**Kick-off: 4.3 g micro servo for model helicopters**

Our customer builds small radio-controlled helicopters, three servos in each, and also sells the servo as a spare. It reopens our price every year. This is a cheap product: hand work must be short, and bought parts must be standard. We plan 200,000 a year.

**Performance at 4.8 V**
- 0.06 N m at stall; 0.10 s per 60° without load.
- A steady pushrod load of 2.5 N at 7.5 mm radius.
- 90° of travel for pulses of 1 to 2 ms, 180° for 0.5 to 2.5 ms.
- No more than 2° of free play at the horn.
- A jammed linkage must not burn it out.

**Mass and room**
- 4.3 g complete with horn and lead.
- Body no thicker than 9.5 mm; 30 mm over the mounts; 32 mm overall along the output axis.

**What it meets**
- It lies on either broad face. Two 1.2 mm frame screws, 23.2 mm apart, stand square to that face. The output axis passes 6.2 mm from the nearer screw.
- The pushrod snaps onto a 2.3 mm ball, whose centre lies 12 mm beyond the line of the screws. Its link is 1.4 mm wide and 4 mm across, and tilts 10° each way.
- The receiver has a three-way header at 1.25 mm pitch, at least 100 mm of lead away. It supplies 3.7 to 5 V, and its pulses may be only 3.3 V high.

It flies in dry weather. Rotor vibration must not loosen anything.

We make small moulded parts and assemble by hand. Our toolroom doesn't normally hold hundredths of a millimetre, so ask for that only where the function needs it.

**Design reasoning**

**What the pushrod asks of the motor**

1. **Loads.** The stall torque puts 60 N mm / 7.5 mm = 8 N on the ball. The steady load needs 2.5 × 7.5 = 19 N mm, so I rate the drive at 0.02 N m. The 8 N sizes the structure.

2. **Motor and ratio.** I take a bought coreless motor, 6 mm across and 10 long, that turns at 32,000 rpm. A ratio of 320:1 gives 100 rpm, or 0.10 s per 60°. At 85% a stage over five stages, it must give 60 / (320 × 0.444) = 0.42 mN m at stall. An iron-cored motor would carry more rotor inertia into every stop.

**Fitting 320:1 between two frame screws**

3. **Five stages.** They are 10:33, 10:43, 10:32, 11:31 and 8:20. Four stages would save a gear. But a 9.5 mm body leaves 8.1 mm inside 0.7 walls, and with these pinions and modules of 0.15, 0.15, 0.2 and 0.3 the most I get, with 0.13 mm clear at each side, is 5.0 × 5.0 × 3.7 × 3.0, about 280:1. With one loss fewer, that would need 60 / (280 × 0.522) = 0.41 mN m and give 0.09 s per 60°, so the ratio doesn't rule it out. Five stages keep the body 1 mm thinner; whether four fit must be laid out before the motor is chosen.

4. **A folded train.** The five centre distances add up to 19.8 mm. In a row, with the end wheel and the motor, they would need 26 mm, more than the screws' pitch. The last three stages therefore share a centre distance of 4.2 mm and climb between two axes. The largest wheel is 6.7 across. With 0.13 mm of clearance, the walls and their draft, that makes the body 8.5 thick.

5. **Motor at the far end.** The round can leaves the corners of the case free, and two case screws stand there diagonally, almost without adding length. The first gear sits 0.73 mm off the centre line, away from the nearer screw. On the other side its wheel would hit that screw.

**Teeth that survive a stall**

6. **Material by torque.** The fourth gear carries 60 / (2.5 × 0.85) = 28 N mm. Its wheel sees 28 / 3.1 = 9 N, and 9 / (0.8 × 0.2) = 56 MPa before the tooth form, which roughly triples it at the root. No unfilled plastic bears that.
   - The second, third and fourth gears are 42CrMo4 steel. The second gear's pinion, at an estimated 59 MPa, would leave acetal (65 MPa) almost no margin.
   - The first gear is acetal, and the motor pinion nylon. The pinion's hub is 0.03 mm tight on the motor's plain 0.8 mm shaft, since a knurled shaft would be a special order. At an estimated 21 MPa over 2.26 mm², with a friction of 0.2, it holds 21 × 2.26 × 0.2 × 0.4 = 3.8 N mm, nine times the motor's stall. A press of 0.01 could vanish in the bore's tolerance.
   - The output gear is glass-filled PBT. Four millimetres of width bring its load down to 20 N / (4 × 0.3) = 17 MPa before the tooth form.

7. **Pins.** The fourth gear pushes its pin with at most 26 N, 2.1 mm from the upper end of a 7.4 mm span. That is 39 N mm, about 400 MPa in a 1 mm pin, so the main pin is hardened. Both pins are pressed into the deck and held again in the gear cover.

**Measuring the angle where the horn is**

8. **Sensor on the output axis.** A geared potentiometer would add its own backlash to the feedback. Here the output gear is pressed onto the potentiometer's 1.3 mm spindle, and crush ribs on the flat remove the play. The spindle is also the third gear's axle. At an estimated 51 N mm it sees 51 / 0.216 = 236 MPa, so it is hardened.

9. **Output bearing.** A 3.8 mm journal runs in the cover's 0.7 mm roof, and the spindle steadies it from below. With horn and tooth forces on the same side, the journal carries about 27 N: 27 / (3.8 × 0.6) = 12 MPa at stall, above the bore's lead-in. The nylon's wear has to be tested. A push on the horn goes through the third gear to a collar on the deck, not into the sensor.

10. **Stops.** A lug on the output gear meets the cover 94° either side of neutral, 4° beyond the commanded travel.

**A case cut across the output axis**

11. **Three bands.** Two half-shells would be fewer pieces, but their seam would split the output bearing and the pin seats. Bottom cover, middle case and gear cover keep each of these in one piece, along the mould's opening. Two screws clamp them at the motor end. At the output end each cover has two press pegs; two more screws would add 0.22 g and two driving operations.

12. **Ears.** They lie at mid-thickness, so that either broad face can go down. They belong to the middle case but straddle the upper seam, which leaves each a root of only 1.55 × 1.6 mm. With the horn along the case, 8 N × 12 mm tips the servo about the ears. Half of that on one root would give nearly 60 MPa in shear, too much for nylon. The ears' roots therefore rise into slots in the gear cover, which back them after 0.05 mm.

**Horn, lead and a jammed linkage**

13. **Horn.** The nylon arm is 3 wide and 1.5 thick: 8 × 4.85 / 2.25 = 17 MPa beside the hub. The steel ball stud screws into a tapped hole, and the nylon grips its thread against vibration.

14. **Board and lead.** The board lies beside the motor, under the potentiometer. A board under the motor would make the case taller along the output axis. A rib pinches the lead's 0.8 mm wires to 0.55 against the board, ahead of the solder pads. The pulse goes to an input with TTL levels; a Schmitt input that switches at 0.8 of a 5 V supply would need 4 V and miss a 3.3 V pulse.

15. **Stall.** The motor takes 4.8 × 0.35 = 1.7 W. After a second without movement the controller is to cut the drive to a third. At 85% a stage that holds 0.02 N m, only 7% above the steady load, so the fraction must be set by test.

**Making**
- Case pieces: injection-moulded PA6, 0.7 mm walls, mostly 0.5° of draft. Two side slides form the ears.
- Plastic gears: injection moulded, gated in dimples where another face runs close.
- Steel gears: metal injection moulded, with bores sized afterwards, then hardened.
- Horn: moulded, then drilled and tapped for the stud.
- Ball stud: cold headed, with waist and thread rolled.
- Board: FR4, populated in panels.
- Bought: motor, potentiometer, pins, screws, plug and contacts.

**Assembly and service**
1. Press the potentiometer, then the motor with its pinion, into the middle case from below.
2. Back the potentiometer on an anvil and press in both pins.
3. Grease and stack the gears: second, first, third, fourth, output. Press on the gear cover.
4. Turn the servo over. Solder the potentiometer's wires and lay the board on its posts.
5. Thread the lead through the bottom cover, and solder it and the motor's wires.
6. Press on the bottom cover and drive both screws.
7. Fit the stud to the horn, centre the servo with a 1.5 ms pulse, and fit horn and screw.

The horn can be replaced in the field. Otherwise the whole servo is the spare.

**Check**
- Mass 4.3 g: missed. I estimate 4.8 g before the wires. The steel gears take about 0.75 g (96 mm³ × 7.8 mg), which their teeth need. The lead adds about 0.4 g (3 × 120 mm at 1 mg/mm), so even weightless gears would leave it too heavy. Question to the customer: can each helicopter carry three servos of 5.2 g, 2.7 g more in all?
- Speed: missed on paper. The ratio gives just 0.10 s per 60°, with nothing left for friction in the gears. The motor needs a faster standard winding that still gives 0.42 mN m stalled; the drag of the train must be measured to choose it, and the heat and loads of a stall worked out again. The model below doesn't have this motor yet, and its release waits for it and for the answers on mass and on the special parts.
- Stall torque: to be tested; it rests on 85% a stage.
- Steady 2.5 N: to be tested, above all for heating. It takes 19 N mm, about a third of the stall torque.
- Travel: met mechanically, 94° each way to the stops.
- Free play: to be tested; estimate 1.5°. Centres 0.02 mm long alone give 2 × 0.02 × tan 25° / 3 = 0.36° at the last stage, so all plays and tolerances must be summed before release.
- Room: met, at 8.5 thick (limit 9.5), 27.2 over the ears (30) and 28.3 from screw heads to ball (32).
- Frame and ball: met. Screws 23.2 apart, output 6.2 from the nearer, ball 11.95 beyond their line.
- Link tilt: met, 13° for the 10° asked.
- Lead and plug: met, about 120 mm (at least 100) and three ways at 1.25.
- Supply range, pulse reading and stall protection: to be tested once the controller's program exists.
- Vibration, and the ears at 8 N: to be tested.
- Dry use: met, without seals.
- Standard bought parts: missed in part. The pins, the plug and the motor with its plain shaft are; the 16.5 mm case screws and the potentiometer's hardened spindle must be ordered specially. The nylon pinion's grip on the plain shaft has to be tested warm and after creep. For the screws and the spindle I know no cheap cure: may they stay special?
- Short hand work: to be timed; eight joints are soldered by hand.
- Price at 200,000 a year: not costed; I owe that before tools are ordered.

Weak spots: gear centres must hold 0.02 mm and bores 0.01, closer than our usual tools. Such small teeth need it to stay in mesh, and it calls for wire-eroded inserts. The ear roots depend on the cover's slots. The pegs lose grip as the nylon creeps. Still to be worked out: the roots' stress with that backing, and whether pegs down to an estimated 15 N each hold the covers with 8 N on the ball.

design.py (build123d, millimetres) builds the pieces and their assembly, and ends with product, the parts list, where each made piece names the folder of its shop programs. Its other words: bodies: what moves as one, the first standing still; joins: how the copies of a body hold; joints: a tree, each at 0 in the pose drawn; couples: gears, screws, belts and cables; cables: drawn only; order: each copy with the way it comes from, and how far; show: about six seconds of the product at work; stands: false if it is held, hung or bolted down; mounted: what a wall, door or bench holds; part_of: the larger machine; carries: the load of its use; yearly: how many are made in a year; spec: the ratings, loads, sizes and flows of such a product; drives: what moves each axis; tools: tool points with their payload. Part 1 of 2:

FILE: design.py
"""Flat 4.3 g micro servo: coreless motor, five spur stages, potentiometer, control board, horn with ball stud.

The pieces of the servo are drawn with X along the case from the cable end, Y through its thickness
and Z along the output axis from the base. SERVO lays them down on a broad face.
"""
from collections import namedtuple
from math import acos, atan2, cos, degrees, pi, radians, sin, sqrt, tan

from build123d import *


# Case
LENGTH, THICK, CORNER_R = 20, 8.5, 1  # at the lower seam, where the case is largest
LOWER_SEAM, UPPER_SEAM, SHOULDER, TURRET_TOP = 6.6, 14.6, 19, 21.8
DRAFT, COVER_END_DRAFT = 0.5, 2
EDGE_R, BASE_EDGE_R, SHOULDER_BEVEL, SEAM_BEVEL = 0.3, 0.2, 0.9, 0.1
TURRET_R, LOBE_R, LOBE_BLEND = 4.1, 2.4, 1.5
WALL, FLOOR, TURRET_ROOF, INSIDE_R = 0.7, 0.7, 0.7, 0.2
LIP, LIP_HIGH, LIP_DRAFT, SEAM_PLAY = 0.35, 0.5, 1, 0.05  # lap joint at both seams
EAR_Z, EAR_WIDE, EAR_THICK, EAR_PITCH, EAR_HOLE, EAR_EDGE_R = 15.05, 4, 1.6, 23.2, 1.3, 0.2
WINDOW_LONG, WINDOW_WIDE = 1.6, 2.8  # the lead's way out
WINDOW_HIGH, CLAMP_LONG, CLAMP_SQUEEZE = 1.9, 1.2, 0.25  # a rib behind the window pinches the lead's insulation against the board
LEAD_IN, SMALL_LEAD_IN, BREAK = 0.3, 0.2, 0.1  # chamfers at the seats, and at small holes and shafts
GAP, BOSS_INSET = 0.15, 0.25  # between pieces that must not touch; bosses run into the wall as far as this from the outside
# At the output end, far from the screws, each cover has two pegs that press into six-sided holes through the middle case.
# They dowel it, and hold about 30 N each when new and half of that after creep
PEG_INSET, PEG_D, PEG_LONG, PEG_PRESS, PEG_ROOT, PEG_BOSS = 1.25, 1, 2.5, 0.08, 1.3, 1.9
PEGS = [(PEG_INSET, side * (THICK / 2 - PEG_INSET)) for side in (-1, 1)]

# Spur stages from the motor to the output. The 25 degree involute and the shifts give the few teeth strong roots.
#   stage                                         1      2      3      4      5
#   contact ratio                                 1.37   1.38   1.35   1.37   1.24
#   with all plays taken up and centres 0.02 long 1.12   1.13   1.15   1.16   1.10
#   MPa at the pinion's root, stalled, tip load   12     33     59     146    68
#   MPa at the wheel's root                       13     33     80     192    50
# The motor's pinion is nylon (45 MPa), the first gear acetal (65 MPa), the next three steel, and the output gear glass-filled PBT (130 MPa).
# Centres must hold 0.02, bores and heights 0.01, which calls for wire-eroded inserts; those for nylon are cut for its conditioned size.
Stage = namedtuple("Stage", "module pinion wheel shift pinion_addendum wheel_addendum")  # the wheel's shift is the pinion's negative
STAGES = [Stage(0.15, 10, 33, 0.4, 0.9, 1.15), Stage(0.15, 10, 43, 0.4, 0.9, 1.15), Stage(0.2, 10, 32, 0.5, 0.85, 1.2),
          Stage(0.2, 11, 31, 0.45, 0.9, 1.15), Stage(0.3, 8, 20, 0.1, 1, 0.9)]
PRESSURE_ANGLE, BACKLASH = 25, 0.02  # the two gears share the backlash
TIP_CLEARANCE, ROOT_ROUND, TOOTH_LEAD_IN = 0.25, 0.3, 0.7  # in modules
CENTRES = [s.module * (s.pinion + s.wheel) / 2 for s in STAGES]

# Axes
OUTPUT = (4.6, 0)
MOTOR = (15.85, 0)  # between the two case screws
PIN_A = (OUTPUT[0] + CENTRES[4], 0)
PIN_B_ANGLE = acos((CENTRES[1] ** 2 + (MOTOR[0] - PIN_A[0]) ** 2 - CENTRES[0] ** 2) / (2 * CENTRES[1] * (MOTOR[0] - PIN_A[0])))
PIN_B = (PIN_A[0] + CENTRES[1] * cos(PIN_B_ANGLE), CENTRES[1] * sin(PIN_B_ANGLE))
TRAVEL, OVERTRAVEL = 90, 4  # each way from neutral, and on to the stops
NEUTRAL, POSE = -90, 13.5

# Gear stack. Each of the three stacks floats by END_PLAY in all, a third of the gap between wheels that overlap.
END_PLAY, WHEEL_GAP = 0.1, 0.3
RUN_PLAY, JOURNAL_PLAY, SOCKET_PLAY, PIN_PRESS = 0.02, 0.04, 0.01, 0.04  # on the diameter
DECK, PAD_HIGH = 12.6, 0.25  # the floor of the gear room, and its thrust pads
PAD_A_D, PAD_B_D = 1.8, 1.1  # the first gear's pad lies inside its pinion's roots, clear of the second gear's teeth
GEAR2_Z, GEAR2_WHEEL = DECK + PAD_HIGH, 0.8
GEAR3_Z, GEAR3_WHEEL = GEAR2_Z + GEAR2_WHEEL + WHEEL_GAP, 0.8
GEAR4_Z, GEAR4_WHEEL = GEAR3_Z + GEAR3_WHEEL + WHEEL_GAP, 0.8
OUTPUT_Z, OUTPUT_WHEEL = GEAR4_Z + GEAR4_WHEEL + WHEEL_GAP, 4
GEAR1_Z, GEAR1_PINION, GEAR1_WHEEL = GEAR2_Z, GEAR2_WHEEL + WHEEL_GAP, 0.8  # this one has its pinion underneath
GEAR2_PINION = GEAR3_WHEEL + 2 * WHEEL_GAP
GEAR3_PINION = GEAR4_WHEEL + 2 * WHEEL_GAP - END_PLAY / 2  # it shares its end play with the output gear
GEAR4_PINION = OUTPUT_WHEEL + WHEEL_GAP
GATE_R, GEAR1_GATE_R, GEAR3_GATE_R, DIMPLE_D, DIMPLE_DEEP = 1.9, 1.4, 2.3, 1, 0.15  # the gears' gates break off in dimples
PINION_Z, PINION_HUB_D, PINION_HUB, PINION_WIDE, PINION_PRESS = 12.7, 2, 1.05, 1.4, 0.01
PINION_HUB_PRESS = 0.03  # the hub grips the motor's plain shaft; under the teeth the bore is pressed less, so as not to swell them
PIN_A_D, PIN_A_LONG, PIN_A_Z, PIN_A_BOSS = 1, 12, 9.3, 2.1  # DIN 6325
PIN_B_D, PIN_B_LONG, PIN_B_BOSS = 0.6, 4, 1.8  # ISO 2338
# A push on the horn goes through the output gear and the third gear to a collar on the deck, which is open toward the second gear
DECK_COLLAR_R, DECK_COLLAR_WIDE, DECK_COLLAR_OPEN = 1.4, 0.6, 120
CEILING, TURRET_CEILING = SHOULDER - WALL, TURRET_TOP - TURRET_ROOF

# Seats of motor and potentiometer: nose and bush are pressed into pilot holes in the deck,
# and the bodies are free all round, between crush ribs whose forces cancel
PILOT_PRESS, SEAT_PLAY, RIB_D, RIB_CRUSH = 0.03, 0.1, 0.6, 0.1

# Output shaft
JOURNAL_D, THRUST_D = 3.8, 4.5
SPLINE_TEETH, SPLINE_TIP, SPLINE_ROOT, SPLINE_TOP, SPLINE_PLAY, SPLINE_LEAD_IN = 20, 3.7, 3.3, 24.4, 0.02, 0.4
LUG_R, LUG_ANGLE, STOP_ANGLE, STOP_HIGH = 3.25, 36, 40, 0.7  # lug and stop meet with 21 N at stall, 37 MPa
# Its six-sided bore is pressed onto the potentiometer's spindle, and two crush ribs on the key leave the feedback no play
SPINDLE_PRESS, KEY_PLAY, KEY_RAMP, KEY_RIB_D, KEY_RIB_Y, KEY_CRUSH = 0.02, 0.04, 0.4, 0.3, 0.3, 0.06

# Motor
MOTOR_D, MOTOR_LONG, MOTOR_Z = 6, 10, 11.8
MOTOR_SHAFT, MOTOR_SHAFT_OUT, MOTOR_NOSE, MOTOR_NOSE_HIGH, MOTOR_CAP = 0.8, 4, 2.2, 0.5, 0.4
MOTOR_LEAD_Y = 1.2
MOTOR_RPM, VOLTS, STALL_AMPS = 32000, 4.8, 0.35
MOTOR_BULKHEAD, MOTOR_GRIP, CORE_HOLE, CORE_OFFSET = 11.45, 4, 1.1, 2.95
PIN_B_Z = MOTOR_Z  # its seat goes through the whole deck, and it stands on the edge of the motor's bulkhead

# Potentiometer. Its spindle is the third gear's axle and steadies the output gear: 51 N mm at stall, 235 MPa in hardened steel
POT_D, POT_HIGH, POT_FLAT, POT_Z = 6.4, 2.8, 2.8, DECK - FLOOR
POT_BUSH, POT_SPINDLE, POT_TOP = 2.6, 1.3, 20.4
POT_SPINDLE_FLAT, POT_FLAT_Z = 0.4, 18.3  # the flat starts inside the output gear, and faces +X at the middle of the track
POT_LUG_X, POT_LUG_PITCH, POT_LUG_D, POT_LUG_LONG = 2.1, 1.4, 0.4, 1
POT_BULKHEAD, POT_COLLAR = 8.3, 0.6

# Board, beside the motor, with controller and bridge toward the potentiometer and all hand-soldered joints toward the base
BOARD_X0, BOARD_X1, BOARD_WIDE, BOARD_THICK, BOARD_Z, BOARD_CORNER = 1, 12.3, 6.6, 0.8, 1.6, 0.5
BOARD_HOLE, BOARD_PLAY = 0.6, 0.2  # play round the bottom cover's bosses
LEAD_PAD_X, MOTOR_PAD_X, PAD_PITCH = 4.75, 11.05, 1.1
POT_HOLES = [(6.85, 0.45), (3.15, -2.3), (3.15, 2.3)]  # plus, wiper, ground
LEDGE_WIDE, LEDGE_OUT, LEDGE_X = 0.6, 0.6, (3.2, 9)
POST_X, POST_Y = 1.6, 1.85  # two posts back the board where the lead is pinched
SIDE_POST_X, SIDE_POST_Y, SIDE_POST_WIDE, PILOT_Y, PILOT_D, PILOT_PLAY = 10, 2, 1, 2.9, 0.9, 0.1  # two more have pilots that enter notches in its edges
HOOKUP_D, HOOKUP_BEND = 0.4, 1.3  # the wires of motor and potentiometer
HOOKUP_LOOP_X, WIPER_LOOP_X = 10.4, 9.4  # the wiper's wire turns back sooner, and crosses over the plus wire
POT_LUGS = [(OUTPUT[0] + POT_LUG_X, k * POT_LUG_PITCH) for k in (-1, 0, 1)]  # in the order of the holes: the wiper is the middle lug

# Screws
SCREW_OFFSET = 3.15
SCREWS = [(MOTOR[0] + k * SCREW_OFFSET, k * SCREW_OFFSET) for k in (-1, 1)]
SCREW_D, SCREW_HEAD, SCREW_HEAD_HIGH, SCREW_SEAT, SCREW_RECESS = 1, 1.8, 0.7, 0.55, 2.3
SCREW_LONG, SCREW_THREAD, SCREW_PITCH, SCREW_CLEAR, SCREW_PILOT = 16.5, 4, 0.25, 1.1, 0.8
SCREW_BOSS, SCREW_FOOT, TIP_ROOM = 2.1, 3.2, 0.6
HORN_SCREW_D, HORN_SCREW_LONG, HORN_SCREW_PITCH, HORN_SCREW_PILOT = 1.4, 3.5, 0.3, 1.2
HORN_SCREW_HEAD, HORN_SCREW_HEAD_HIGH = 2.8, 0.7

# Horn and ball stud
HORN_Z, HORN_HIGH, HUB_D, HORN_R, HORN_EDGE_R = 22.05, 3.7, 5.3, 7.5, 0.3
ARM_WIDE, BOSS_D, BOSS_HIGH, RIM_D, RIM_HIGH, RIM_BLEND = 3, 3.95, 2.9, 4.25, 0.6, 0.7
ARM_THICK, HORN_WEB, HORN_RECESS, HORN_CLEAR = 1.5, 0.6, 3.1, 1.5
BALL_D, BALL_Z, STUD_D, STUD_PITCH, STUD_LONG, STUD_CHAMFER = 2.3, 1.25, 1.4, 0.3, 3.3, 0.2
COLLAR_D, COLLAR_THICK, WAIST_D = 1.8, 0.2, 1.45  # the rolled waist lets links 1 to 1.4 wide tilt by 25 to 13 degrees
NECK_D, NECK_LONG = 1.2, 0.3  # the neck is the blank that the thread is rolled on
SOCKET_AF, SOCKET_DEEP = 0.9, 0.9  # for a 0.9 hexagon key

# Lead and plug: 1.25 mm pitch, three ways, to the outline of Molex 51021-0300
WIRE_D = 0.8
PLUG_PITCH, PLUG_WIDE, PLUG_THICK, PLUG_LONG, FLANGE_WIDE, FLANGE_LONG = 1.25, 4.25, 3.2, 3.95, 5.5, 0.7
CONTACT_WIDE, CONTACT_HIGH, CONTACT_LONG, CONTACT_SUNK, PLUG_PIN, BARB = 0.9, 1.7, 3, 0.5, 0.5, 0.3
PLUG_AT, PLUG_HEADING = (-35.1, 15, FLANGE_WIDE / 2), 25
# The ribbon's middle wire on its way to the plug: x, y, z, and how far the ribbon leans to the left of upright
LEAD_ROUTE = [
    (-0.2, 0.1, 4.1, 0), (-1.2, -1.8, 3.4, -10), (-2.1, -3.4, 2.5, 0), (-4, -4.3, 1.8, 0), (-6.1, -3, 1.4, 10), (-7.4, -0.3, 1.3, 25),
    (-8.3, 4, 1.3, 35), (-8.7, 8.5, 1.4, 30), (-8.9, 11.6, 1.7, 15), (-9.9, 13, 1.9, 0), (-11, 11.5, 1.8, -20), (-11.9, 7.6, 1.5, -40),
    (-12.8, 1.6, 1.3, -40), (-13, -2.4, 1.3, -30), (-13.2, -5, 1.3, -20), (-14.7, -6.3, 1.3, -15), (-16.2, -5, 1.3, -35),
    (-16.8, -2, 1.3, -55), (-18.1, 4, 1.6, -80), (-19.8, 10.1, 2.2, -105), (-20.8, 13.5, 2.7, -135), (-21.4, 15.4, 3, -165),
    (-22.7, 16.4, 3.2, -180), (-24, 15.3, 3.1, -180), (-24.3, 12.6, 3, -180), (-24, 7.5, 2.6, -180), (-23.9, 1.5, 2, -180),
    (-23.9, -2.4, 1.6, -180), (-24.3, -5.1, 1.3, -180), (-25.9, -6.3, 1.3, -180), (-27.4, -5, 1.3, -180), (-28, -2.1, 1.4, -180),
    (-28.8, 1.5, 1.6, -180), (-31.2, 7, 2.1, -180), (-33.5, 11.9, 2.6, -180),
]

UP = (Align.CENTER, Align.CENTER, Align.MIN)
DOWN = (Align.CENTER, Align.CENTER, Align.MAX)
SEAM_INSET = (UPPER_SEAM - LOWER_SEAM) * tan(radians(DRAFT))  # the case at the upper seam lies so far inside the lower


def level(z):
    return Plane.XY.offset(z)


def edges_at(builder, z):
    return builder.edges().filter_by(lambda e: abs(e.bounding_box().min.Z - z) < 0.001 and e.bounding_box().size.Z < 0.001)


def polar(r, angle):
    return r * cos(angle), r * sin(angle)


def case_outline(z, inset=0.0, end_inset=0.0):
    """The case's section at height z, drawn in by inset all round and by end_inset more at the ends."""
    with BuildSketch(level(z)) as outline:
        with Locations((LENGTH / 2, 0)):
            RectangleRounded(LENGTH - 2 * (inset + end_inset), THICK - 2 * inset, max(CORNER_R - inset, CORNER_R - WALL))
    return outline.sketch


def cover_outline(z, inset=0.0):
    """The gear cover's section at height z: its ends lean in more than its broad faces."""
    side, end = ((z - UPPER_SEAM) * tan(radians(angle)) for angle in (DRAFT, COVER_END_DRAFT))
    return case_outline(z, SEAM_INSET + side + inset, end - side)


def turret_outline(z, inset=0.0):
    """The round over the output gear, and the lobe over pin A."""
    with BuildSketch(level(z)) as outline:
        with Locations(OUTPUT):
            Circle(TURRET_R - inset)
        SlotCenterPoint(((OUTPUT[0] + PIN_A[0]) / 2, 0), PIN_A, 2 * (LOBE_R - inset))
        waist = [v for v in outline.vertices() if OUTPUT[0] < v.X < PIN_A[0] - 0.1 and abs(v.Y) > 0.1]
        fillet(waist, LOBE_BLEND + inset)
    return outline.sketch


def lip(z, inset, way):
    """The lap joint's lip on the middle case, up (way 1) or down (way -1) from a seam. It stops short of the screw bosses and the pegs."""
    tip, lean = z + way * LIP_HIGH, LIP_HIGH * tan(radians(LIP_DRAFT))
    with BuildPart() as ring:
        loft([case_outline(z, inset + WALL - LIP), case_outline(tip, inset + WALL - LIP + lean)], ruled=True)
        loft([case_outline(z, inset + WALL), case_outline(tip, inset + WALL - lean)], ruled=True, mode=Mode.SUBTRACT)
        with Locations(*[(*at, z) for at in SCREWS + PEGS]):
            Box(SCREW_FOOT, SCREW_FOOT, 3 * LIP_HIGH, mode=Mode.SUBTRACT)
    return ring.part


def flatted_round(z, at, d, flat):
    """A round with a flat on its +X side."""
    with BuildSketch(level(z)) as outline:
        with Locations(at):
            Circle(d / 2)
        with Locations((at[0] + flat, at[1])):
            Rectangle(d, d, align=(Align.MIN, Align.CENTER), mode=Mode.SUBTRACT)
    return outline.sketch


def tip_radius(stage, pinion):
    return stage.module * (stage.pinion / 2 + stage.pinion_addendum + stage.shift if pinion else stage.wheel / 2 + stage.wheel_addendum - stage.shift)


def gear_outline(z, stage, pinion):
    """Involute teeth with round roots, the first tooth on +X. Inside the base circle the flanks are radial."""
    m, teeth, shift = (stage.module, stage.pinion, stage.shift) if pinion else (stage.module, stage.wheel, -stage.shift)
    alpha = radians(PRESSURE_ANGLE)
    base, tip = m * teeth / 2 * cos(alpha), tip_radius(stage, pinion)
    root = m * (stage.pinion + stage.wheel) / 2 - tip_radius(stage, not pinion) - TIP_CLEARANCE * m
    foot = root + ROOT_ROUND * m

    def half_tooth(r):
        roll = acos(min(base / r, 1))
        return (pi / 2 + 2 * shift * tan(alpha) - BACKLASH / m / 2) / teeth + tan(alpha) - alpha - tan(roll) + roll

    radii = [foot + (tip - foot) * k / 9 for k in range(10)]
    with BuildSketch(level(z)) as outline:
        with BuildLine():
            for k in range(teeth):
                middle, pitch = 2 * pi * k / teeth, 2 * pi / teeth
                rising = [polar(r, middle - half_tooth(r)) for r in radii]
                falling = [polar(r, middle + half_tooth(r)) for r in reversed(radii)]
                Spline(*rising)
                ThreePointArc(rising[-1], polar(tip, middle), falling[0])
                Spline(*falling)
                ThreePointArc(falling[-1], polar(root, middle + pitch / 2), polar(foot, middle + pitch - half_tooth(foot)))
        make_face()
    return outline.sketch


def end_chamfer(z, r, size, way=1):
    """The ring that a chamfer takes off an end of radius r at height z, which looks up (way 1) or down (way -1)."""
    with BuildPart() as ring:
        with BuildSketch(Plane.XZ):
            Polygon((r - size, z), (r + BREAK, z), (r + BREAK, z - way * (size + BREAK)), align=None)
        revolve(axis=Axis.Z)
    return ring.part


def mouth(at, z, d, size, way=1):
    """The cone that a lead-in takes out of a hole of diameter d, which opens upward (way 1) or downward (way -1) at height z."""
    with BuildPart() as cone:
        with Locations(Plane((*at, z), z_dir=(0, 0, -way))):
            Cone(d / 2 + size, d / 2 - BREAK, size + BREAK, align=UP)
    return cone.part


def dimple(r, z, way):
    """The hollow for a gate, in a face at height z that looks up (way 1) or down (way -1)."""
    with BuildPart() as hollow:
        with Locations(Plane((r, 0, z), z_dir=(0, 0, -way))):
            Cone(DIMPLE_D / 2, DIMPLE_D / 2 - DIMPLE_DEEP, DIMPLE_DEEP, align=UP)
    return hollow.part


def spline_outline(z, play=0.0):
    """The serration that carries the horn."""
    pitch = 2 * pi / SPLINE_TEETH
    corners = ((SPLINE_ROOT, -0.4), (SPLINE_TIP, -0.1), (SPLINE_TIP, 0.1), (SPLINE_ROOT, 0.4))
    with BuildSketch(level(z)) as outline:
        Polygon(*[polar((d + play) / 2, (k + part) * pitch) for k in range(SPLINE_TEETH) for d, part in corners], align=None)
    return outline.sketch


def sector(z, at, r0, r1, start, end):
    """A piece of a ring between two angles in degrees."""
    angles = [radians(a) for a in (start, (start + end) / 2, end)]
    inner, outer = ([Vector(*at) + Vector(*polar(r, a)) for a in angles] for r in (r0, r1))
    with BuildSketch(level(z)) as outline:
        with BuildLine():
            ThreePointArc(*inner)
            Line(inner[2], outer[2])
            ThreePointArc(*reversed(outer))
            Line(outer[0], inner[0])
        make_face()
    return outline.sketch


def boss_outline(z, at, d, inset=BOSS_INSET):
    """A boss round a case screw or a peg, run square into the wall or corner beside it, as far as inset from the outside."""
    side, end = (1 if at[1] > 0 else -1), (at[0] > MOTOR[0]) - (at[0] < OUTPUT[0])
    within = case_outline(0, inset)
    with BuildSketch(level(z)) as outline:
        with Locations(at):
            Circle(d / 2)
        with Locations((at[0], at[1] + side * d / 2)):
            Rectangle(d, d)
        if end:
            with Locations((at[0] + end * d / 2, at[1] + side * d / 2)):
                Rectangle(d, 2 * d)
        add(within, mode=Mode.INTERSECT)
    return outline.sketch


def peg(at, z, d, length, way):
    """A peg with a lead-in that stands up (way 1) or down (way -1) from height z."""
    with BuildPart() as pin:
        with Locations(Plane((*at, z), z_dir=(0, 0, way))):
            Cylinder(d / 2, length, align=UP)
        chamfer(edges_at(pin, z + way * length), SMALL_LEAD_IN)
    return pin.part


def crush_socket(at, z, d, press, depth, way=1):
    """The room of a six-sided hole with a lead-in, which opens upward (way 1) or downward (way -1) at height z.
    A pin of diameter d crushes its flats into its corners, and doesn't stretch the boss."""
    with BuildPart() as socket:
        with BuildSketch(level(z)):
            with Locations(at):
                RegularPolygon((d - press) / 2, 6, major_radius=False)
        extrude(amount=-way * depth)
        add(mouth(at, z, d - press, GAP, way))
    return socket.part


def drafted(height):
    return height * tan(radians(DRAFT))


def cored_hole(at, d, z0, z1):
    """The room of a core pin that is d across at z1 and draws out toward z0."""
    with BuildPart() as pin:
        with Locations((*at, z0)):
            Cone(d / 2 + drafted(z1 - z0), d / 2, z1 - z0, align=UP)
    return pin.part


def crush_rib(at, z0, z1, d=RIB_D):
    """A round rib from z0 up to z1, with a point to lead the part in."""
    with BuildPart() as rib:
        with Locations((*at, z0 + d)):
            Cylinder(d / 2, z1 - z0 - d, align=UP)
            Cone(d / 8, d / 2, d, align=DOWN)
    return rib.part


def oblong(z, x0, x1, y, wide):
    with BuildSketch(level(z)) as outline:
        with Locations(((x0 + x1) / 2, y)):
            Rectangle(x1 - x0, wide)
    return outline.sketch


def room_outline(z, start, end):
    """A room of the middle case. One that starts at the potentiometer leaves its collar standing."""
    lean = drafted(z - LOWER_SEAM)
    with BuildSketch(level(z)) as outline:
        with Locations(((start + end) / 2, 0)):
            Rectangle(end - start - 2 * lean, THICK - 2 * (WALL + lean))
        if start == OUTPUT[0]:
            add(flatted_round(0, OUTPUT, POT_D + 2 * (POT_COLLAR + lean), POT_BULKHEAD - OUTPUT[0] + lean), mode=Mode.SUBTRACT)
        fillet(outline.vertices(), CORNER_R - WALL)
    return outline.sketch


def side_post(z, side, outer):
    """The section at height z of a post beside a broad wall, which grows by its draft from the board upward."""
    lean = drafted(z - BOARD_Z - BOARD_THICK)
    half, inner = SIDE_POST_WIDE / 2 + lean, SIDE_POST_Y - lean
    return oblong(z, SIDE_POST_X - half, SIDE_POST_X + half, side * (inner + outer) / 2, outer - inner)


def make_bottom_cover():
    with BuildPart() as cover:
        extrude(case_outline(LOWER_SEAM), amount=-LOWER_SEAM, taper=DRAFT)
        fillet(cover.edges().group_by(Axis.Z)[0], BASE_EDGE_R)
        extrude(case_outline(LOWER_SEAM, WALL), amount=FLOOR - LOWER_SEAM, taper=DRAFT, mode=Mode.SUBTRACT)
        fillet(edges_at(cover, FLOOR), INSIDE_R)
        extrude(case_outline(LOWER_SEAM, WALL - LIP - SEAM_PLAY), amount=-LIP_HIGH - GAP, mode=Mode.SUBTRACT)
        # screw tubes, the pegs on their corner ribs, and four ledges that carry the board
        for at in SCREWS:
            loft([boss_outline(FLOOR, at, SCREW_BOSS + 2 * drafted(LOWER_SEAM)), boss_outline(LOWER_SEAM, at, SCREW_BOSS)], ruled=True)
            extrude(boss_outline(FLOOR, at, SCREW_FOOT), amount=BOARD_Z - FLOOR)
            extrude(boss_outline(0, at, SCREW_RECESS, -WALL), amount=SCREW_SEAT, mode=Mode.SUBTRACT)
        for at in PEGS:
            loft([boss_outline(FLOOR, at, PEG_ROOT + 2 * drafted(LOWER_SEAM)), boss_outline(LOWER_SEAM, at, PEG_ROOT)], ruled=True)
            add(peg(at, LOWER_SEAM, PEG_D, PEG_LONG, 1))
        with BuildSketch(level(FLOOR)):
            with Locations(*[(x, side * (THICK / 2 - WALL - LEDGE_OUT / 2)) for x in LEDGE_X for side in (-1, 1)]):
                Rectangle(LEDGE_WIDE, LEDGE_OUT)
        extrude(amount=BOARD_Z - FLOOR)
        # a rib behind the motor's rim keeps it in its seat, and another pinches the lead
        backing = (MOTOR[0] + MOTOR_D / 2 - 2 * MOTOR_CAP, LENGTH - LIP, 0)
        loft([oblong(FLOOR, *backing, WALL), oblong(MOTOR_Z - MOTOR_LONG - END_PLAY, *backing, LEDGE_WIDE)], ruled=True)
        extrude(oblong(FLOOR, WINDOW_LONG, WINDOW_LONG + CLAMP_LONG, 0, WINDOW_WIDE), amount=BOARD_Z - WIRE_D + CLAMP_SQUEEZE - FLOOR)
        with Locations(*SCREWS):
            Cylinder(SCREW_CLEAR / 2, LOWER_SEAM, align=UP, mode=Mode.SUBTRACT)
        Box(2 * WINDOW_LONG, WINDOW_WIDE, 2 * WINDOW_HIGH, mode=Mode.SUBTRACT)
        clamp_edge = edges_at(cover, BOARD_Z - WIRE_D + CLAMP_SQUEEZE).filter_by(Axis.Y).sort_by(Axis.X)[0]
        fillet(clamp_edge, EDGE_R)
    return cover.part


def make_middle_case():
    pot_floor = POT_Z - POT_HIGH
    with BuildPart() as case:
        extrude(case_outline(LOWER_SEAM), amount=UPPER_SEAM - LOWER_SEAM, taper=DRAFT)
        chamfer(edges_at(case, LOWER_SEAM) + edges_at(case, UPPER_SEAM), SEAM_BEVEL)
        # the room under the potentiometer, and the well between its collar and the motor
        for start, end, top in ((WALL, PIN_A[0], pot_floor), (OUTPUT[0], MOTOR_BULKHEAD, POT_Z)):
            with BuildPart(mode=Mode.SUBTRACT) as room:
                loft([room_outline(z, start, end) for z in (LOWER_SEAM, top)], ruled=True)
                fillet(edges_at(room, top), INSIDE_R)
        with Locations((*PIN_A, DECK)):
            Cone(PIN_A_BOSS / 2, PIN_A_BOSS / 2 + drafted(DECK - PIN_A_Z + FLOOR), DECK - PIN_A_Z + FLOOR, align=DOWN)
        # the gear room; the bosses stay level with the seams
        with BuildPart(mode=Mode.SUBTRACT) as room:
            loft([case_outline(DECK, SEAM_INSET + WALL + drafted(UPPER_SEAM - DECK)), case_outline(UPPER_SEAM, SEAM_INSET + WALL)], ruled=True)
            fillet(edges_at(room, DECK), INSIDE_R)
        for at in SCREWS:
            extrude(boss_outline(DECK, at, SCREW_BOSS), amount=UPPER_SEAM - DECK)
        for at in PEGS:
            extrude(boss_outline(LOWER_SEAM, at, PEG_BOSS), amount=UPPER_SEAM - LOWER_SEAM)
            for seam, way in ((LOWER_SEAM, -1), (UPPER_SEAM, 1)):
                add(crush_socket(at, seam, PEG_D, PEG_PRESS, (UPPER_SEAM - LOWER_SEAM) / 2, way), mode=Mode.SUBTRACT)
        # the potentiometer's seat: two ribs on the flat take up its turning play, two stand square opposite them, and one at each side
        extrude(flatted_round(pot_floor, OUTPUT, POT_D + SEAT_PLAY, POT_FLAT + SEAT_PLAY / 2), amount=POT_HIGH, mode=Mode.SUBTRACT)
        stand_off, rib_y = RIB_D / 2 - RIB_CRUSH, POT_FLAT / 3
        rib_r = POT_D / 2 + stand_off
        for k in (-1, 1):
            for x, y in ((POT_FLAT + stand_off, k * rib_y), (-sqrt(rib_r ** 2 - rib_y ** 2), k * rib_y), (0, k * rib_r)):
                add(crush_rib((OUTPUT[0] + x, y), pot_floor + BREAK, POT_Z))
        # the motor's seat
        add(cored_hole(MOTOR, MOTOR_D + SEAT_PLAY, LOWER_SEAM, MOTOR_Z), mode=Mode.SUBTRACT)
        with Locations((*MOTOR, LOWER_SEAM)):
            Cone(MOTOR_D / 2 + LEAD_IN / 2 + SEAT_PLAY / 2, MOTOR_D / 2, LEAD_IN, align=UP, mode=Mode.SUBTRACT)
        for spot in PolarLocations(MOTOR_D / 2 + stand_off, 3).local_locations:
            add(crush_rib((MOTOR[0] + spot.position.X, spot.position.Y), MOTOR_Z - MOTOR_GRIP, MOTOR_Z))
        for k in (-1, 1):  # the thick corners are cored out
            add(cored_hole((MOTOR[0] + k * CORE_OFFSET, -k * CORE_OFFSET), CORE_HOLE - 2 * drafted(MOTOR_Z - LOWER_SEAM), LOWER_SEAM, MOTOR_Z), mode=Mode.SUBTRACT)
        # the pilot holes that set the two axes, and the third gear's thrust collar
        for at, d, z in ((OUTPUT, POT_BUSH, POT_Z), (MOTOR, MOTOR_NOSE, MOTOR_Z)):
            with Locations((*at, z)):
                Cylinder((d - PILOT_PRESS) / 2, DECK - z, align=UP, mode=Mode.SUBTRACT)
            add(mouth(at, z, d - PILOT_PRESS, BREAK, -1), mode=Mode.SUBTRACT)
        extrude(sector(DECK, OUTPUT, DECK_COLLAR_R, DECK_COLLAR_R + DECK_COLLAR_WIDE, DECK_COLLAR_OPEN / 2, 360 - DECK_COLLAR_OPEN / 2), amount=GEAR3_Z - DECK, dir=(0, 0, 1))
        # posts on the board, which go on as ribs of the walls
        root, tip = LOWER_SEAM - LIP_HIGH, BOARD_Z + BOARD_THICK
        for side in (-1, 1):
            y, lean = side * POST_Y, drafted(root - tip)
            loft([oblong(root, WALL - LIP / 2, POST_X, y, WALL), oblong(pot_floor, WALL - LIP / 2, POST_X + drafted(pot_floor - root), y, WALL + 2 * drafted(pot_floor - root))], ruled=True)
            loft([oblong(tip, WALL + GAP + lean, POST_X - lean, y, WALL - 2 * lean), oblong(root, WALL + GAP, POST_X, y, WALL)], ruled=True)
            inside = THICK / 2 - WALL
            loft([side_post(tip, side, inside - GAP), side_post(root, side, inside - GAP + lean)], ruled=True)
            loft([side_post(root, side, inside + LIP / 2), side_post(POT_Z, side, inside + LIP / 2)], ruled=True)
            add(peg((SIDE_POST_X, side * PILOT_Y), tip, PILOT_D, BOARD_THICK - BREAK, -1))
        # lips
        add(lip(LOWER_SEAM, 0, -1))
        add(lip(UPPER_SEAM, SEAM_INSET, 1))
        # ears; their roots rise as tongues in the gear cover's end walls
        with BuildPart(mode=Mode.PRIVATE) as ears:
            with BuildSketch(Plane.XZ):
                with Locations((LENGTH / 2, EAR_Z)):
                    SlotCenterToCenter(EAR_PITCH, EAR_WIDE)
            extrude(amount=EAR_THICK / 2, both=True)
            fillet(ears.faces().filter_by(Axis.Y).edges(), EAR_EDGE_R)
            with Locations((LENGTH / 2, 0, EAR_Z)):
                Box(LENGTH - 2 * (SEAM_INSET + WALL), THICK, 2 * EAR_WIDE, mode=Mode.SUBTRACT)
                with GridLocations(EAR_PITCH, 0, 2, 1):
                    Cylinder(EAR_HOLE / 2, THICK, rotation=(90, 0, 0), mode=Mode.SUBTRACT)
        add(ears.part)
        # pin seats and screw holes
        for at, d, z, pad in ((PIN_A, PIN_A_D, PIN_A_Z, PAD_A_D), (PIN_B, PIN_B_D, PIN_B_Z, PAD_B_D)):
            with Locations((*at, DECK)):
                Cylinder(pad / 2, PAD_HIGH, align=UP)
            add(crush_socket(at, DECK + PAD_HIGH, d, PIN_PRESS, DECK + PAD_HIGH - z), mode=Mode.SUBTRACT)
        for at in SCREWS:
            add(cored_hole(at, SCREW_CLEAR, LOWER_SEAM, UPPER_SEAM), mode=Mode.SUBTRACT)
    return case.part


def shoulder_bevel(inset):
    """What the bevel takes off the shoulder at the motor end, drawn in by inset."""
    end = LENGTH - SEAM_INSET - (SHOULDER - UPPER_SEAM) * tan(radians(COVER_END_DRAFT))
    size = SHOULDER_BEVEL + sqrt(2) * inset
    with BuildPart() as wedge:
        with BuildSketch(Plane.XZ):
            Polygon((end - size, SHOULDER), (end + WALL, SHOULDER - size - WALL), (end + WALL, SHOULDER), align=None)
        extrude(amount=THICK, both=True)
    return wedge.part


def make_gear_cover():
    gear1_top = GEAR1_Z + GEAR1_PINION + GEAR1_WHEEL + END_PLAY
    gear4_top = GEAR4_Z + GEAR4_WHEEL + GEAR4_PINION + END_PLAY
    stop = TRAVEL + OVERTRAVEL + LUG_ANGLE / 2
    with BuildPart() as cover:
        loft([cover_outline(UPPER_SEAM), cover_outline(SHOULDER)], ruled=True)
        fillet(cover.edges().group_by(Axis.Z)[-1], EDGE_R)
        loft([turret_outline(CEILING), turret_outline(TURRET_TOP, drafted(TURRET_TOP - CEILING))], ruled=True)
        fillet(cover.edges().group_by(Axis.Z)[-1], EDGE_R)
        with BuildPart(mode=Mode.SUBTRACT) as room:
            loft([cover_outline(UPPER_SEAM, WALL), cover_outline(CEILING, WALL)], ruled=True)
            fillet(edges_at(room, CEILING), INSIDE_R)
            add(shoulder_bevel(WALL), mode=Mode.SUBTRACT)
        extrude(turret_outline(CEILING - INSIDE_R, WALL), amount=TURRET_CEILING - CEILING + INSIDE_R, mode=Mode.SUBTRACT)
        fillet(edges_at(cover, TURRET_CEILING), INSIDE_R)
        extrude(case_outline(UPPER_SEAM, SEAM_INSET + WALL - LIP - SEAM_PLAY), amount=LIP_HIGH + GAP, mode=Mode.SUBTRACT)
        # slots for the roots of the ears
        with Locations(*[(x, 0, UPPER_SEAM) for x in (0, LENGTH)]):
            Box(4 * WALL, EAR_THICK + 2 * SEAM_PLAY, EAR_Z + EAR_WIDE / 2 + GAP - UPPER_SEAM, align=UP, mode=Mode.SUBTRACT)
        # screw bosses, and the pegs on their corner ribs
        for at, d in [(at, SCREW_BOSS) for at in SCREWS] + [(at, PEG_ROOT) for at in PEGS]:
            loft([boss_outline(UPPER_SEAM, at, d), boss_outline(CEILING, at, d + 2 * drafted(CEILING - UPPER_SEAM))], ruled=True)
        for at in PEGS:
            add(peg(at, UPPER_SEAM, PEG_D, PEG_LONG, -1))
        with Locations(*[Plane((*at, UPPER_SEAM), z_dir=(0, 0, -1)) for at in SCREWS]):
            CounterSinkHole(SCREW_PILOT / 2, SCREW_CLEAR / 2, SCREW_SEAT + SCREW_LONG + TIP_ROOM - UPPER_SEAM, 60)
        add(shoulder_bevel(0), mode=Mode.SUBTRACT)
        # pin sockets, in bosses that are relieved for the wheel beside them
        for at, d, boss, z0, z1, tip, beside, stage in ((PIN_A, PIN_A_D, PIN_A_BOSS, gear4_top, TURRET_CEILING, PIN_A_Z + PIN_A_LONG, OUTPUT, STAGES[4]),
                                                        (PIN_B, PIN_B_D, PIN_B_BOSS, gear1_top, CEILING, PIN_B_Z + PIN_B_LONG, PIN_A, STAGES[3])):
            with BuildSketch(level(z0)):
                with Locations(at):
                    Circle(boss / 2)
                with Locations(beside):
                    Circle(tip_radius(stage, False) + END_PLAY, mode=Mode.SUBTRACT)
            extrude(amount=z1 - z0)
            with Locations(Plane((*at, z0), z_dir=(0, 0, -1))):
                CounterSinkHole((d + SOCKET_PLAY) / 2, d / 2 + SMALL_LEAD_IN, tip + END_PLAY - z0, 90)
        # output bearing, and the stops for the lug
        with Locations(Plane((*OUTPUT, TURRET_CEILING), z_dir=(0, 0, -1))):
            CounterSinkHole((JOURNAL_D + JOURNAL_PLAY) / 2, (JOURNAL_D + JOURNAL_PLAY) / 2 + BREAK, TURRET_ROOF, 90)
        for start in (180 + stop, 180 - stop - STOP_ANGLE):
            extrude(sector(TURRET_CEILING, OUTPUT, THRUST_D / 2 + BREAK, TURRET_R - WALL / 2, start, start + STOP_ANGLE), amount=-STOP_HIGH)
    return cover.part


def compound_gear(wheel, wheel_wide, pinion, pinion_wide, shaft, gate_r, pinion_below=False):
    """A wheel of one stage and the pinion of the next in one moulding, running free on a shaft. The bore has a lead-in underneath,
    the pinion's teeth have one at their free end, and the gate's dimple lies in the wheel's flat face."""
    high = wheel_wide + pinion_wide
    free_end, way = (0, -1) if pinion_below else (high, 1)
    with BuildPart() as gear:
        extrude(gear_outline(0 if pinion_below else wheel_wide, pinion, True), amount=pinion_wide)
        add(end_chamfer(free_end, tip_radius(pinion, True), TOOTH_LEAD_IN * pinion.module, way), mode=Mode.SUBTRACT)
        extrude(gear_outline(pinion_wide if pinion_below else 0, wheel, False), amount=wheel_wide)
        Cylinder((shaft + RUN_PLAY) / 2, high, align=UP, mode=Mode.SUBTRACT)
        add(mouth((0, 0), 0, shaft + RUN_PLAY, BREAK if pinion_below else SMALL_LEAD_IN, -1), mode=Mode.SUBTRACT)
        add(dimple(gate_r, high - free_end, -way), mode=Mode.SUBTRACT)
    return gear.part


def make_first_gear():
    return compound_gear(STAGES[0], GEAR1_WHEEL, STAGES[1], GEAR1_PINION, PIN_B_D, GEAR1_GATE_R, pinion_below=True)


def make_second_gear():
    return compound_gear(STAGES[1], GEAR2_WHEEL, STAGES[2], GEAR2_PINION, PIN_A_D, GATE_R)


def make_third_gear():
    return compound_gear(STAGES[2], GEAR3_WHEEL, STAGES[3], GEAR3_PINION, POT_SPINDLE, GEAR3_GATE_R)


def make_fourth_gear():
    return compound_gear(STAGES[3], GEAR4_WHEEL, STAGES[4], GEAR4_PINION, PIN_A_D, GATE_R)


def make_output_gear():
    """At neutral its stop lug points to -X, away from the pinion."""
    thrust, top = TURRET_CEILING - END_PLAY / 2 - OUTPUT_Z, SPLINE_TOP - OUTPUT_Z
    journal = HORN_Z - GAP - OUTPUT_Z
    bore_end, key, key_start = POT_TOP + GAP - OUTPUT_Z, POT_SPINDLE_FLAT + KEY_PLAY, POT_FLAT_Z + GAP - OUTPUT_Z
    with BuildPart() as gear:
        extrude(gear_outline(0, STAGES[4], False), amount=OUTPUT_WHEEL)
        Cylinder(THRUST_D / 2, thrust, align=UP)
        extrude(sector(0, (0, 0), JOURNAL_D / 2, LUG_R, 180 - LUG_ANGLE / 2, 180 + LUG_ANGLE / 2), amount=thrust)
        Cylinder(JOURNAL_D / 2, journal, align=UP)
        extrude(spline_outline(journal), amount=top - journal)
        add(end_chamfer(top, SPLINE_TIP / 2, SPLINE_LEAD_IN), mode=Mode.SUBTRACT)
        # the spindle's bore, and in it a ramp that turns the spindle's flat onto the key and its ribs
        add(crush_socket((0, 0), 0, POT_SPINDLE, SPINDLE_PRESS, bore_end, -1), mode=Mode.SUBTRACT)
        with BuildSketch(Plane.XZ):
            Polygon((POT_SPINDLE / 2 + BREAK, key_start), (POT_SPINDLE / 2 + BREAK, bore_end), (key, bore_end), (key, key_start + KEY_RAMP), align=None)
        extrude(amount=POT_SPINDLE / 2, both=True)
        for y in (-KEY_RIB_Y, KEY_RIB_Y):
            add(crush_rib((POT_SPINDLE_FLAT - KEY_CRUSH + KEY_RIB_D / 2, y), key_start + KEY_RAMP, bore_end, KEY_RIB_D))
        with Locations((0, 0, top)):
            CounterSinkHole(HORN_SCREW_PILOT / 2, HORN_SCREW_D / 2, HORN_SCREW_LONG - HORN_WEB + TIP_ROOM, 90)
        add(dimple(GATE_R, 0, -1), mode=Mode.SUBTRACT)
    return gear.part


def make_motor_pinion():
    high, bore, grip = PINION_HUB + PINION_WIDE, MOTOR_SHAFT - PINION_PRESS, MOTOR_SHAFT - PINION_HUB_PRESS
    with BuildPart() as pinion:
        Cylinder(PINION_HUB_D / 2, PINION_HUB, align=UP)
        extrude(gear_outline(PINION_HUB, STAGES[0], True), amount=PINION_WIDE)
        add(end_chamfer(high, tip_radius(STAGES[0], True), TOOTH_LEAD_IN * STAGES[0].module), mode=Mode.SUBTRACT)
        Cylinder(grip / 2, high, align=UP, mode=Mode.SUBTRACT)
        with Locations((0, 0, PINION_HUB)):
            Cylinder(bore / 2, PINION_WIDE, align=UP, mode=Mode.SUBTRACT)
        add(mouth((0, 0), 0, grip, GAP, -1), mode=Mode.SUBTRACT)
    return pinion.part


def make_horn():
    socket = SPLINE_TOP - HORN_Z
    with BuildPart() as horn:
        with Locations((0, 0, HORN_HIGH - RIM_HIGH)):
            Cone(HUB_D / 2 - drafted(HORN_HIGH - RIM_HIGH), HUB_D / 2, HORN_HIGH - RIM_HIGH, align=DOWN)
        with BuildSketch(level(HORN_HIGH - RIM_HIGH)):
            Circle(HUB_D / 2)
            Rectangle(HORN_R, ARM_WIDE, align=(Align.MIN, Align.CENTER))
            with Locations((HORN_R, 0)):
                Circle(RIM_D / 2)
        extrude(amount=RIM_HIGH)
        fillet(horn.edges().group_by(Axis.Z)[-1], HORN_EDGE_R)
        with Locations((HORN_R / 2, 0, HORN_HIGH - RIM_HIGH)):
            Box(HORN_R, ARM_WIDE, ARM_THICK - RIM_HIGH, align=DOWN)
        with Locations((HORN_R, 0, HORN_HIGH - RIM_HIGH)):
            Cone(BOSS_D / 2, RIM_D / 2, RIM_BLEND, align=DOWN)
            Cylinder(BOSS_D / 2, BOSS_HIGH - RIM_HIGH, align=DOWN)
        fillet(edges_at(horn, HORN_HIGH - BOSS_HIGH), HORN_EDGE_R)
        extrude(spline_outline(0, SPLINE_PLAY), amount=socket, mode=Mode.SUBTRACT)
        add(mouth((0, 0), 0, SPLINE_ROOT, SPLINE_LEAD_IN, -1), mode=Mode.SUBTRACT)
        with Locations((0, 0, HORN_HIGH)):
            CounterBoreHole(HORN_CLEAR / 2, HORN_RECESS / 2, HORN_HIGH - socket - HORN_WEB)
        with Locations((HORN_R, 0, HORN_HIGH)):
            Hole(STUD_D / 2)
    return horn.part


def make_ball_stud():
    """z = 0 is the collar's face."""
    with BuildPart() as stud:
        Cylinder(STUD_D / 2, STUD_LONG, align=DOWN)
        chamfer(stud.edges().group_by(Axis.Z)[0], STUD_CHAMFER)
        Cylinder(STUD_D, NECK_LONG, align=DOWN, mode=Mode.SUBTRACT)
        Cylinder(NECK_D / 2, NECK_LONG, align=DOWN)
        Cylinder(COLLAR_D / 2, COLLAR_THICK, align=UP)
        Cylinder(WAIST_D / 2, BALL_Z, align=UP)
        with Locations((0, 0, BALL_Z)):
            Sphere(BALL_D / 2)
        with BuildSketch(level(BALL_Z + BALL_D / 2)):
            RegularPolygon(SOCKET_AF / 2, 6, major_radius=False)
        extrude(amount=-SOCKET_DEEP, mode=Mode.SUBTRACT)
    return stud.part


def make_control_board():
    """The controller's side is +Z. Three corners are cut round the bottom cover's bosses."""
    corners = [boss_outline(0, at, d + 2 * BOARD_PLAY, 0) for at, d in ((SCREWS[0], SCREW_BOSS), *((at, PEG_ROOT) for at in PEGS))]
    with BuildPart() as board:
        with BuildSketch():
            with Locations(((BOARD_X0 + BOARD_X1) / 2, 0)):
                RectangleRounded(BOARD_X1 - BOARD_X0, BOARD_WIDE, BOARD_CORNER)
            add(corners, mode=Mode.SUBTRACT)
            for side in (-1, 1):
                SlotCenterPoint((SIDE_POST_X, side * THICK / 2), (SIDE_POST_X, side * PILOT_Y), PILOT_D + PILOT_PLAY, mode=Mode.SUBTRACT)
            with Locations(*POT_HOLES):
                Circle(BOARD_HOLE / 2, mode=Mode.SUBTRACT)
        extrude(amount=BOARD_THICK)
    return board.part


def make_motor():
    """z = 0 is the can's front face."""
    with BuildPart() as can:
        Cylinder(MOTOR_D / 2, MOTOR_LONG, align=DOWN)
        fillet(can.edges().group_by(Axis.Z)[-1], MOTOR_CAP)
        Cylinder(MOTOR_NOSE / 2, MOTOR_NOSE_HIGH, align=UP)
        chamfer(can.edges().group_by(Axis.Z)[-1], BREAK / 2)
        with Locations((0, 0, -MOTOR_LONG)):
            Cylinder(MOTOR_D / 2 - MOTOR_CAP, MOTOR_CAP, align=UP, mode=Mode.SUBTRACT)
        with Locations((0, 0, MOTOR_NOSE_HIGH)):
            Hole((MOTOR_SHAFT + RUN_PLAY) / 2, MOTOR_LONG - 1)
    return can.part


def make_motor_shaft():
    with BuildPart() as shaft:
        with Locations((0, 0, MOTOR_SHAFT_OUT)):
            Cylinder(MOTOR_SHAFT / 2, MOTOR_SHAFT_OUT - MOTOR_NOSE_HIGH + MOTOR_LONG - 1, align=DOWN)
        chamfer(shaft.edges().group_by(Axis.Z)[-1], BREAK)
    return shaft.part


def make_potentiometer():
    """z = 0 is the face that meets the deck."""
    with BuildPart() as pot:
        extrude(flatted_round(0, (0, 0), POT_D, POT_FLAT), amount=-POT_HIGH)
        chamfer(pot.edges().group_by(Axis.Z)[-1], LEAD_IN)
        Cylinder(POT_BUSH / 2, FLOOR, align=UP)
        chamfer(pot.edges().group_by(Axis.Z)[-1], BREAK)
        with Locations(*[(x - OUTPUT[0], y, -POT_HIGH) for x, y in POT_LUGS]):
            Cylinder(POT_LUG_D / 2, POT_LUG_LONG, align=DOWN)
        with Locations((0, 0, FLOOR)):
            Hole((POT_SPINDLE + RUN_PLAY) / 2, POT_HIGH)
    return pot.part


def make_potentiometer_shaft():
    """The third gear runs on it, and its flat keys it into the output gear. It floats in the potentiometer by more than the gears do."""
    top, foot = POT_TOP - POT_Z, FLOOR - POT_HIGH + END_PLAY
    with BuildPart() as shaft:
        with Locations((0, 0, foot)):
            Cylinder(POT_SPINDLE / 2, top - foot, align=UP)
        chamfer(shaft.edges().group_by(Axis.Z)[-1], SMALL_LEAD_IN)
        with Locations((POT_SPINDLE_FLAT, 0, POT_FLAT_Z - POT_Z)):
            Box(POT_SPINDLE, POT_SPINDLE, POT_TOP, align=(Align.MIN, Align.CENTER, Align.MIN), mode=Mode.SUBTRACT)
    return shaft.part


def dowel_pin(d, length):
    with BuildPart() as pin:
        Cylinder(d / 2, length, align=UP)
        chamfer(pin.edges().filter_by(GeomType.CIRCLE), BREAK)
    return pin.part


def make_main_pin():
    return dowel_pin(PIN_A_D, PIN_A_LONG)


def make_first_gear_pin():
    return dowel_pin(PIN_B_D, PIN_B_LONG)


def pan_screw(d, length, head, high):
    """Pan head with a cross recess; z = 0 is the head's underside."""
    with BuildPart() as screw:
        Cylinder(head / 2, high, align=UP)
        fillet(screw.edges().group_by(Axis.Z)[-1], high / 2)
        with BuildSketch(Plane.XZ):
            Polygon((-0.3 * head, high), (-0.1 * head, 0.25 * high), (0.1 * head, 0.25 * high), (0.3 * head, high), align=None)
        wing = extrude(amount=d / 8, both=True, mode=Mode.PRIVATE)
        with PolarLocations(0, 2, angular_range=180):
            add(wing, mode=Mode.SUBTRACT)
        Cylinder(d / 2, length, align=DOWN)
        chamfer(screw.edges().group_by(Axis.Z)[0], d / 6)
    return screw.part


def make_case_screw():
    return pan_screw(SCREW_D, SCREW_LONG, SCREW_HEAD, SCREW_HEAD_HIGH)


def make_horn_screw():
    return pan_screw(HORN_SCREW_D, HORN_SCREW_LONG, HORN_SCREW_HEAD, HORN_SCREW_HEAD_HIGH)


def make_plug_housing():
    """The wires enter at z = 0, side by side along X."""
    with BuildPart() as plug:
        Box(PLUG_WIDE, PLUG_THICK, PLUG_LONG, align=UP)
        chamfer(plug.edges().group_by(Axis.Z)[-1], BREAK)
        Box(FLANGE_WIDE, PLUG_THICK, FLANGE_LONG, align=UP)
        with Locations(*[(k * PLUG_WIDE / 2, -PLUG_THICK / 4, 0) for k in (-1, 1)]):  # polarising ribs
            Box(FLANGE_WIDE - PLUG_WIDE, PLUG_THICK / 4, PLUG_LONG - FLANGE_LONG / 2, align=UP)
        with GridLocations(PLUG_PITCH, 0, 3, 1):
            Box(CONTACT_WIDE, CONTACT_HIGH, CONTACT_SUNK + CONTACT_LONG, align=UP, mode=Mode.SUBTRACT)
            Box(PLUG_PIN, PLUG_PIN, PLUG_LONG, align=UP, mode=Mode.SUBTRACT)
        with Locations((0, PLUG_THICK / 2, PLUG_LONG / 2)):  # windows in which the contacts latch
            with GridLocations(PLUG_PITCH, 0, 3, 1):
                Box(CONTACT_WIDE, PLUG_THICK - CONTACT_HIGH, FLANGE_LONG, mode=Mode.SUBTRACT)
    return plug.part


def make_plug_contact():
    with BuildPart() as contact:
        Box(CONTACT_WIDE, CONTACT_HIGH, CONTACT_LONG, align=UP)
        with Locations((0, 0, CONTACT_LONG)):  # the fork that takes the header's pin
            Box(PLUG_PIN / 2, CONTACT_HIGH, CONTACT_LONG / 4, align=DOWN, mode=Mode.SUBTRACT)
        with BuildSketch(Plane.YZ):  # the barb that latches in the housing's window
            heel = (PLUG_LONG - FLANGE_LONG) / 2 - CONTACT_SUNK
            Polygon((CONTACT_HIGH / 2, heel), (CONTACT_HIGH / 2 + BARB, heel), (CONTACT_HIGH / 2, heel + FLANGE_LONG), align=None)
        extrude(amount=CONTACT_WIDE / 4, both=True)
    return contact.part


def meshed(angle, teeth, at, mate_teeth, mate_at):
    """The turn of a gear at mate_at whose teeth fall into the gaps of the gear at `at`."""
    line = degrees(atan2(mate_at[1] - at[1], mate_at[0] - at[0]))
    return line + 180 + 180 / mate_teeth - (angle - line) * teeth / mate_teeth


def place(at, z, turn=0.0):
    return SERVO * Pos(*at, z) * Rot(0, 0, turn)


def point(at, z):
    return [round(v, 3) for v in place(at, z).position]

def lead_wire(k):
    """One wire of the ribbon from its pad to its contact: k is 1 for the signal, 0 for plus and -1 for ground."""
    clamp_z = BOARD_Z - (WIRE_D - CLAMP_SQUEEZE) / 2
    spots = [Vector(point((LEAD_PAD_X, -k * PAD_PITCH), BOARD_Z - WIRE_D / 2)), Vector(point((WINDOW_LONG + EDGE_R, -k * (WIRE_D + BREAK)), clamp_z))]
    middle = [Vector(point((WINDOW_LONG + EDGE_R, 0), clamp_z)), *(Vector(row[:3]) for row in LEAD_ROUTE), PLUG.position]
    for before, here, after, row in zip(middle, middle[1:], middle[2:], LEAD_ROUTE):
        left = Vector(0, 0, 1).cross(after - before).normalized()
        spots.append(here + (Vector(0, 0, cos(radians(row[3]))) + left * sin(radians(row[3]))) * k * WIRE_D)
    spots += [(PLUG * Pos(k * PLUG_PITCH, 0, z)).position for z in (0, CONTACT_SUNK)]
    legs = [b - a for a, b in zip(spots, spots[1:])]
    ways = [Vector(-1, 0, 0), *((a / a.length ** 2 + b / b.length ** 2).normalized() for a, b in zip(legs, legs[1:])), legs[-1].normalized()]
    return [["case", [round(v, 3) for v in spot], [round(v, 3) for v in way]] for spot, way in zip(spots, ways)]


def motor_wire(side):
    """From the motor's cap along the floor to its pad under the board."""
    cap, pad = MOTOR_Z - MOTOR_LONG + MOTOR_CAP, BOARD_Z - HOOKUP_D / 2
    return [["case", point((MOTOR[0], side * MOTOR_LEAD_Y), cap), BACK],
            ["case", point((MOTOR[0] - HOOKUP_BEND, side * MOTOR_LEAD_Y), cap - HOOKUP_BEND), LEFT],
            ["case", point((MOTOR_PAD_X, side * PAD_PITCH / 2), pad), LEFT]]


def pot_wire(lug, hole, loop_x):
    """From a lug to its hole in the board, by a loop of slack."""
    top, bottom = POT_Z - POT_HIGH - POT_LUG_LONG, BOARD_Z + BOARD_THICK
    return [["case", point(lug, top), BACK],
            ["case", point((lug[0] + HOOKUP_BEND, lug[1]), top - HOOKUP_BEND), RIGHT],
            ["case", point((loop_x, lug[1]), (top + bottom) / 2), BACK],
            ["case", point((hole[0] + HOOKUP_BEND, hole[1]), bottom + HOOKUP_BEND), LEFT],
            ["case", point(hole, bottom), BACK]]


SERVO = Pos(0, 0, THICK / 2) * Rot(-90, 0, 0)
PLUG = Pos(PLUG_AT) * Rot(0, 0, PLUG_HEADING) * Rot(-90, 0, 0) * Rot(0, 0, 90)
HORN = place(OUTPUT, HORN_Z, NEUTRAL + POSE)
TURN4 = meshed(POSE, STAGES[4].wheel, OUTPUT, STAGES[4].pinion, PIN_A)
TURN3 = meshed(TURN4, STAGES[3].wheel, PIN_A, STAGES[3].pinion, OUTPUT)
TURN2 = meshed(TURN3, STAGES[2].wheel, OUTPUT, STAGES[2].pinion, PIN_A)
TURN1 = meshed(TURN2, STAGES[1].wheel, PIN_A, STAGES[1].pinion, PIN_B)
TURN0 = meshed(TURN1, STAGES[0].wheel, PIN_B, STAGES[0].pinion, MOTOR)

if __name__ == "__main__":
    case_screw, contact = make_case_screw(), make_plug_contact()
    assembly = Compound(children=[
        SERVO * make_middle_case(),  # Middle case-1
        SERVO * make_gear_cover(),  # Gear cover-1
        SERVO * make_bottom_cover(),  # Bottom cover-1
        *[place(at, SCREW_SEAT) * Rot(180, 0, 0) * case_screw for at in SCREWS],  # Case screw
        place(MOTOR, MOTOR_Z) * make_motor(),  # Motor-1
        place(MOTOR, MOTOR_Z) * make_motor_shaft(),  # Motor shaft-1
        place(MOTOR, PINION_Z, TURN0) * make_motor_pinion(),  # Motor pinion-1
        place(PIN_A, PIN_A_Z) * make_main_pin(),  # Main pin-1
        place(PIN_B, PIN_B_Z) * make_first_gear_pin(),  # First gear pin-1
        place(PIN_B, GEAR1_Z, TURN1) * make_first_gear(),  # First gear-1
        place(PIN_A, GEAR2_Z, TURN2) * make_second_gear(),  # Second gear-1
        place(OUTPUT, GEAR3_Z, TURN3) * make_third_gear(),  # Third gear-1
        place(PIN_A, GEAR4_Z, TURN4) * make_fourth_gear(),  # Fourth gear-1
        place(OUTPUT, OUTPUT_Z, POSE) * make_output_gear(),  # Output gear-1
        place(OUTPUT, POT_Z) * make_potentiometer(),  # Potentiometer-1
        place(OUTPUT, POT_Z, POSE) * make_potentiometer_shaft(),  # Potentiometer shaft-1
        place((0, 0), BOARD_Z) * make_control_board(),  # Control board-1
        HORN * make_horn(),  # Horn-1
        place(OUTPUT, SPLINE_TOP + HORN_WEB) * make_horn_screw(),  # Horn screw-1
        HORN * Pos(HORN_R, 0, HORN_HIGH) * make_ball_stud(),  # Ball stud-1
        PLUG * make_plug_housing(),  # Plug housing-1
        *[PLUG * Pos(k * PLUG_PITCH, 0, CONTACT_SUNK) * contact for k in (1, 0, -1)],  # Plug contact
    ])

AXIS, BACK, LEFT, RIGHT = [0, 1, 0], [0, -1, 0], [-1, 0, 0], [1, 0, 0]
BALL = [round(v, 3) for v in (HORN * Pos(HORN_R, 0, HORN_HIGH + BALL_Z)).position]
PUSH = [round(cos(radians(POSE)), 3), 0, round(-sin(radians(POSE)), 3)]  # the pushrod's line, square to the horn
STALL_TORQUE = 0.06
MOTOR_UNIT = f"coreless motor 6 x 10, plain shaft 0.8, {VOLTS} V, {MOTOR_RPM} rpm, {STALL_AMPS} A stalled"
POT_UNIT = f"servo potentiometer {POT_D} mm, 5k linear, 280 deg, ground steel D shaft {POT_SPINDLE}, three wires"
BLACK, WHITE = "#12161d plastic", "#f2f2ee plastic"
CONTACTS = ["Plug contact-1", "Plug contact-2", "Plug contact-3"]
CASE_PLASTIC = "PA6"  # nylon, which fills these thin walls
GEAR_PLASTIC = "acetal (POM)"
GEAR_STEEL = "alloy steel 42CrMo4"
TRAIN = [("motor", "Motor pinion-1"), ("first gear", "First gear-1"), ("second gear", "Second gear-1"), ("third gear", "Third gear-1"), ("fourth gear", "Fourth gear-1"), ("output", "Output gear-1")]

product = {
    "name": "Flat 4.3 g micro servo",
    "yearly": 200000,
    "pieces": {
        "Middle case": {"folder": "middle_case", "material": CASE_PLASTIC, "finish": BLACK},
        "Gear cover": {"folder": "gear_cover", "material": CASE_PLASTIC, "finish": BLACK},
        "Bottom cover": {"folder": "bottom_cover", "material": CASE_PLASTIC, "finish": BLACK},
        "Motor pinion": {"folder": "motor_pinion", "material": "PA6", "finish": WHITE},
        "First gear": {"folder": "first_gear", "material": GEAR_PLASTIC, "finish": WHITE},
        "Second gear": {"folder": "second_gear", "material": GEAR_STEEL, "finish": "blackened steel"},
        "Third gear": {"folder": "third_gear", "material": GEAR_STEEL, "finish": "blackened steel"},
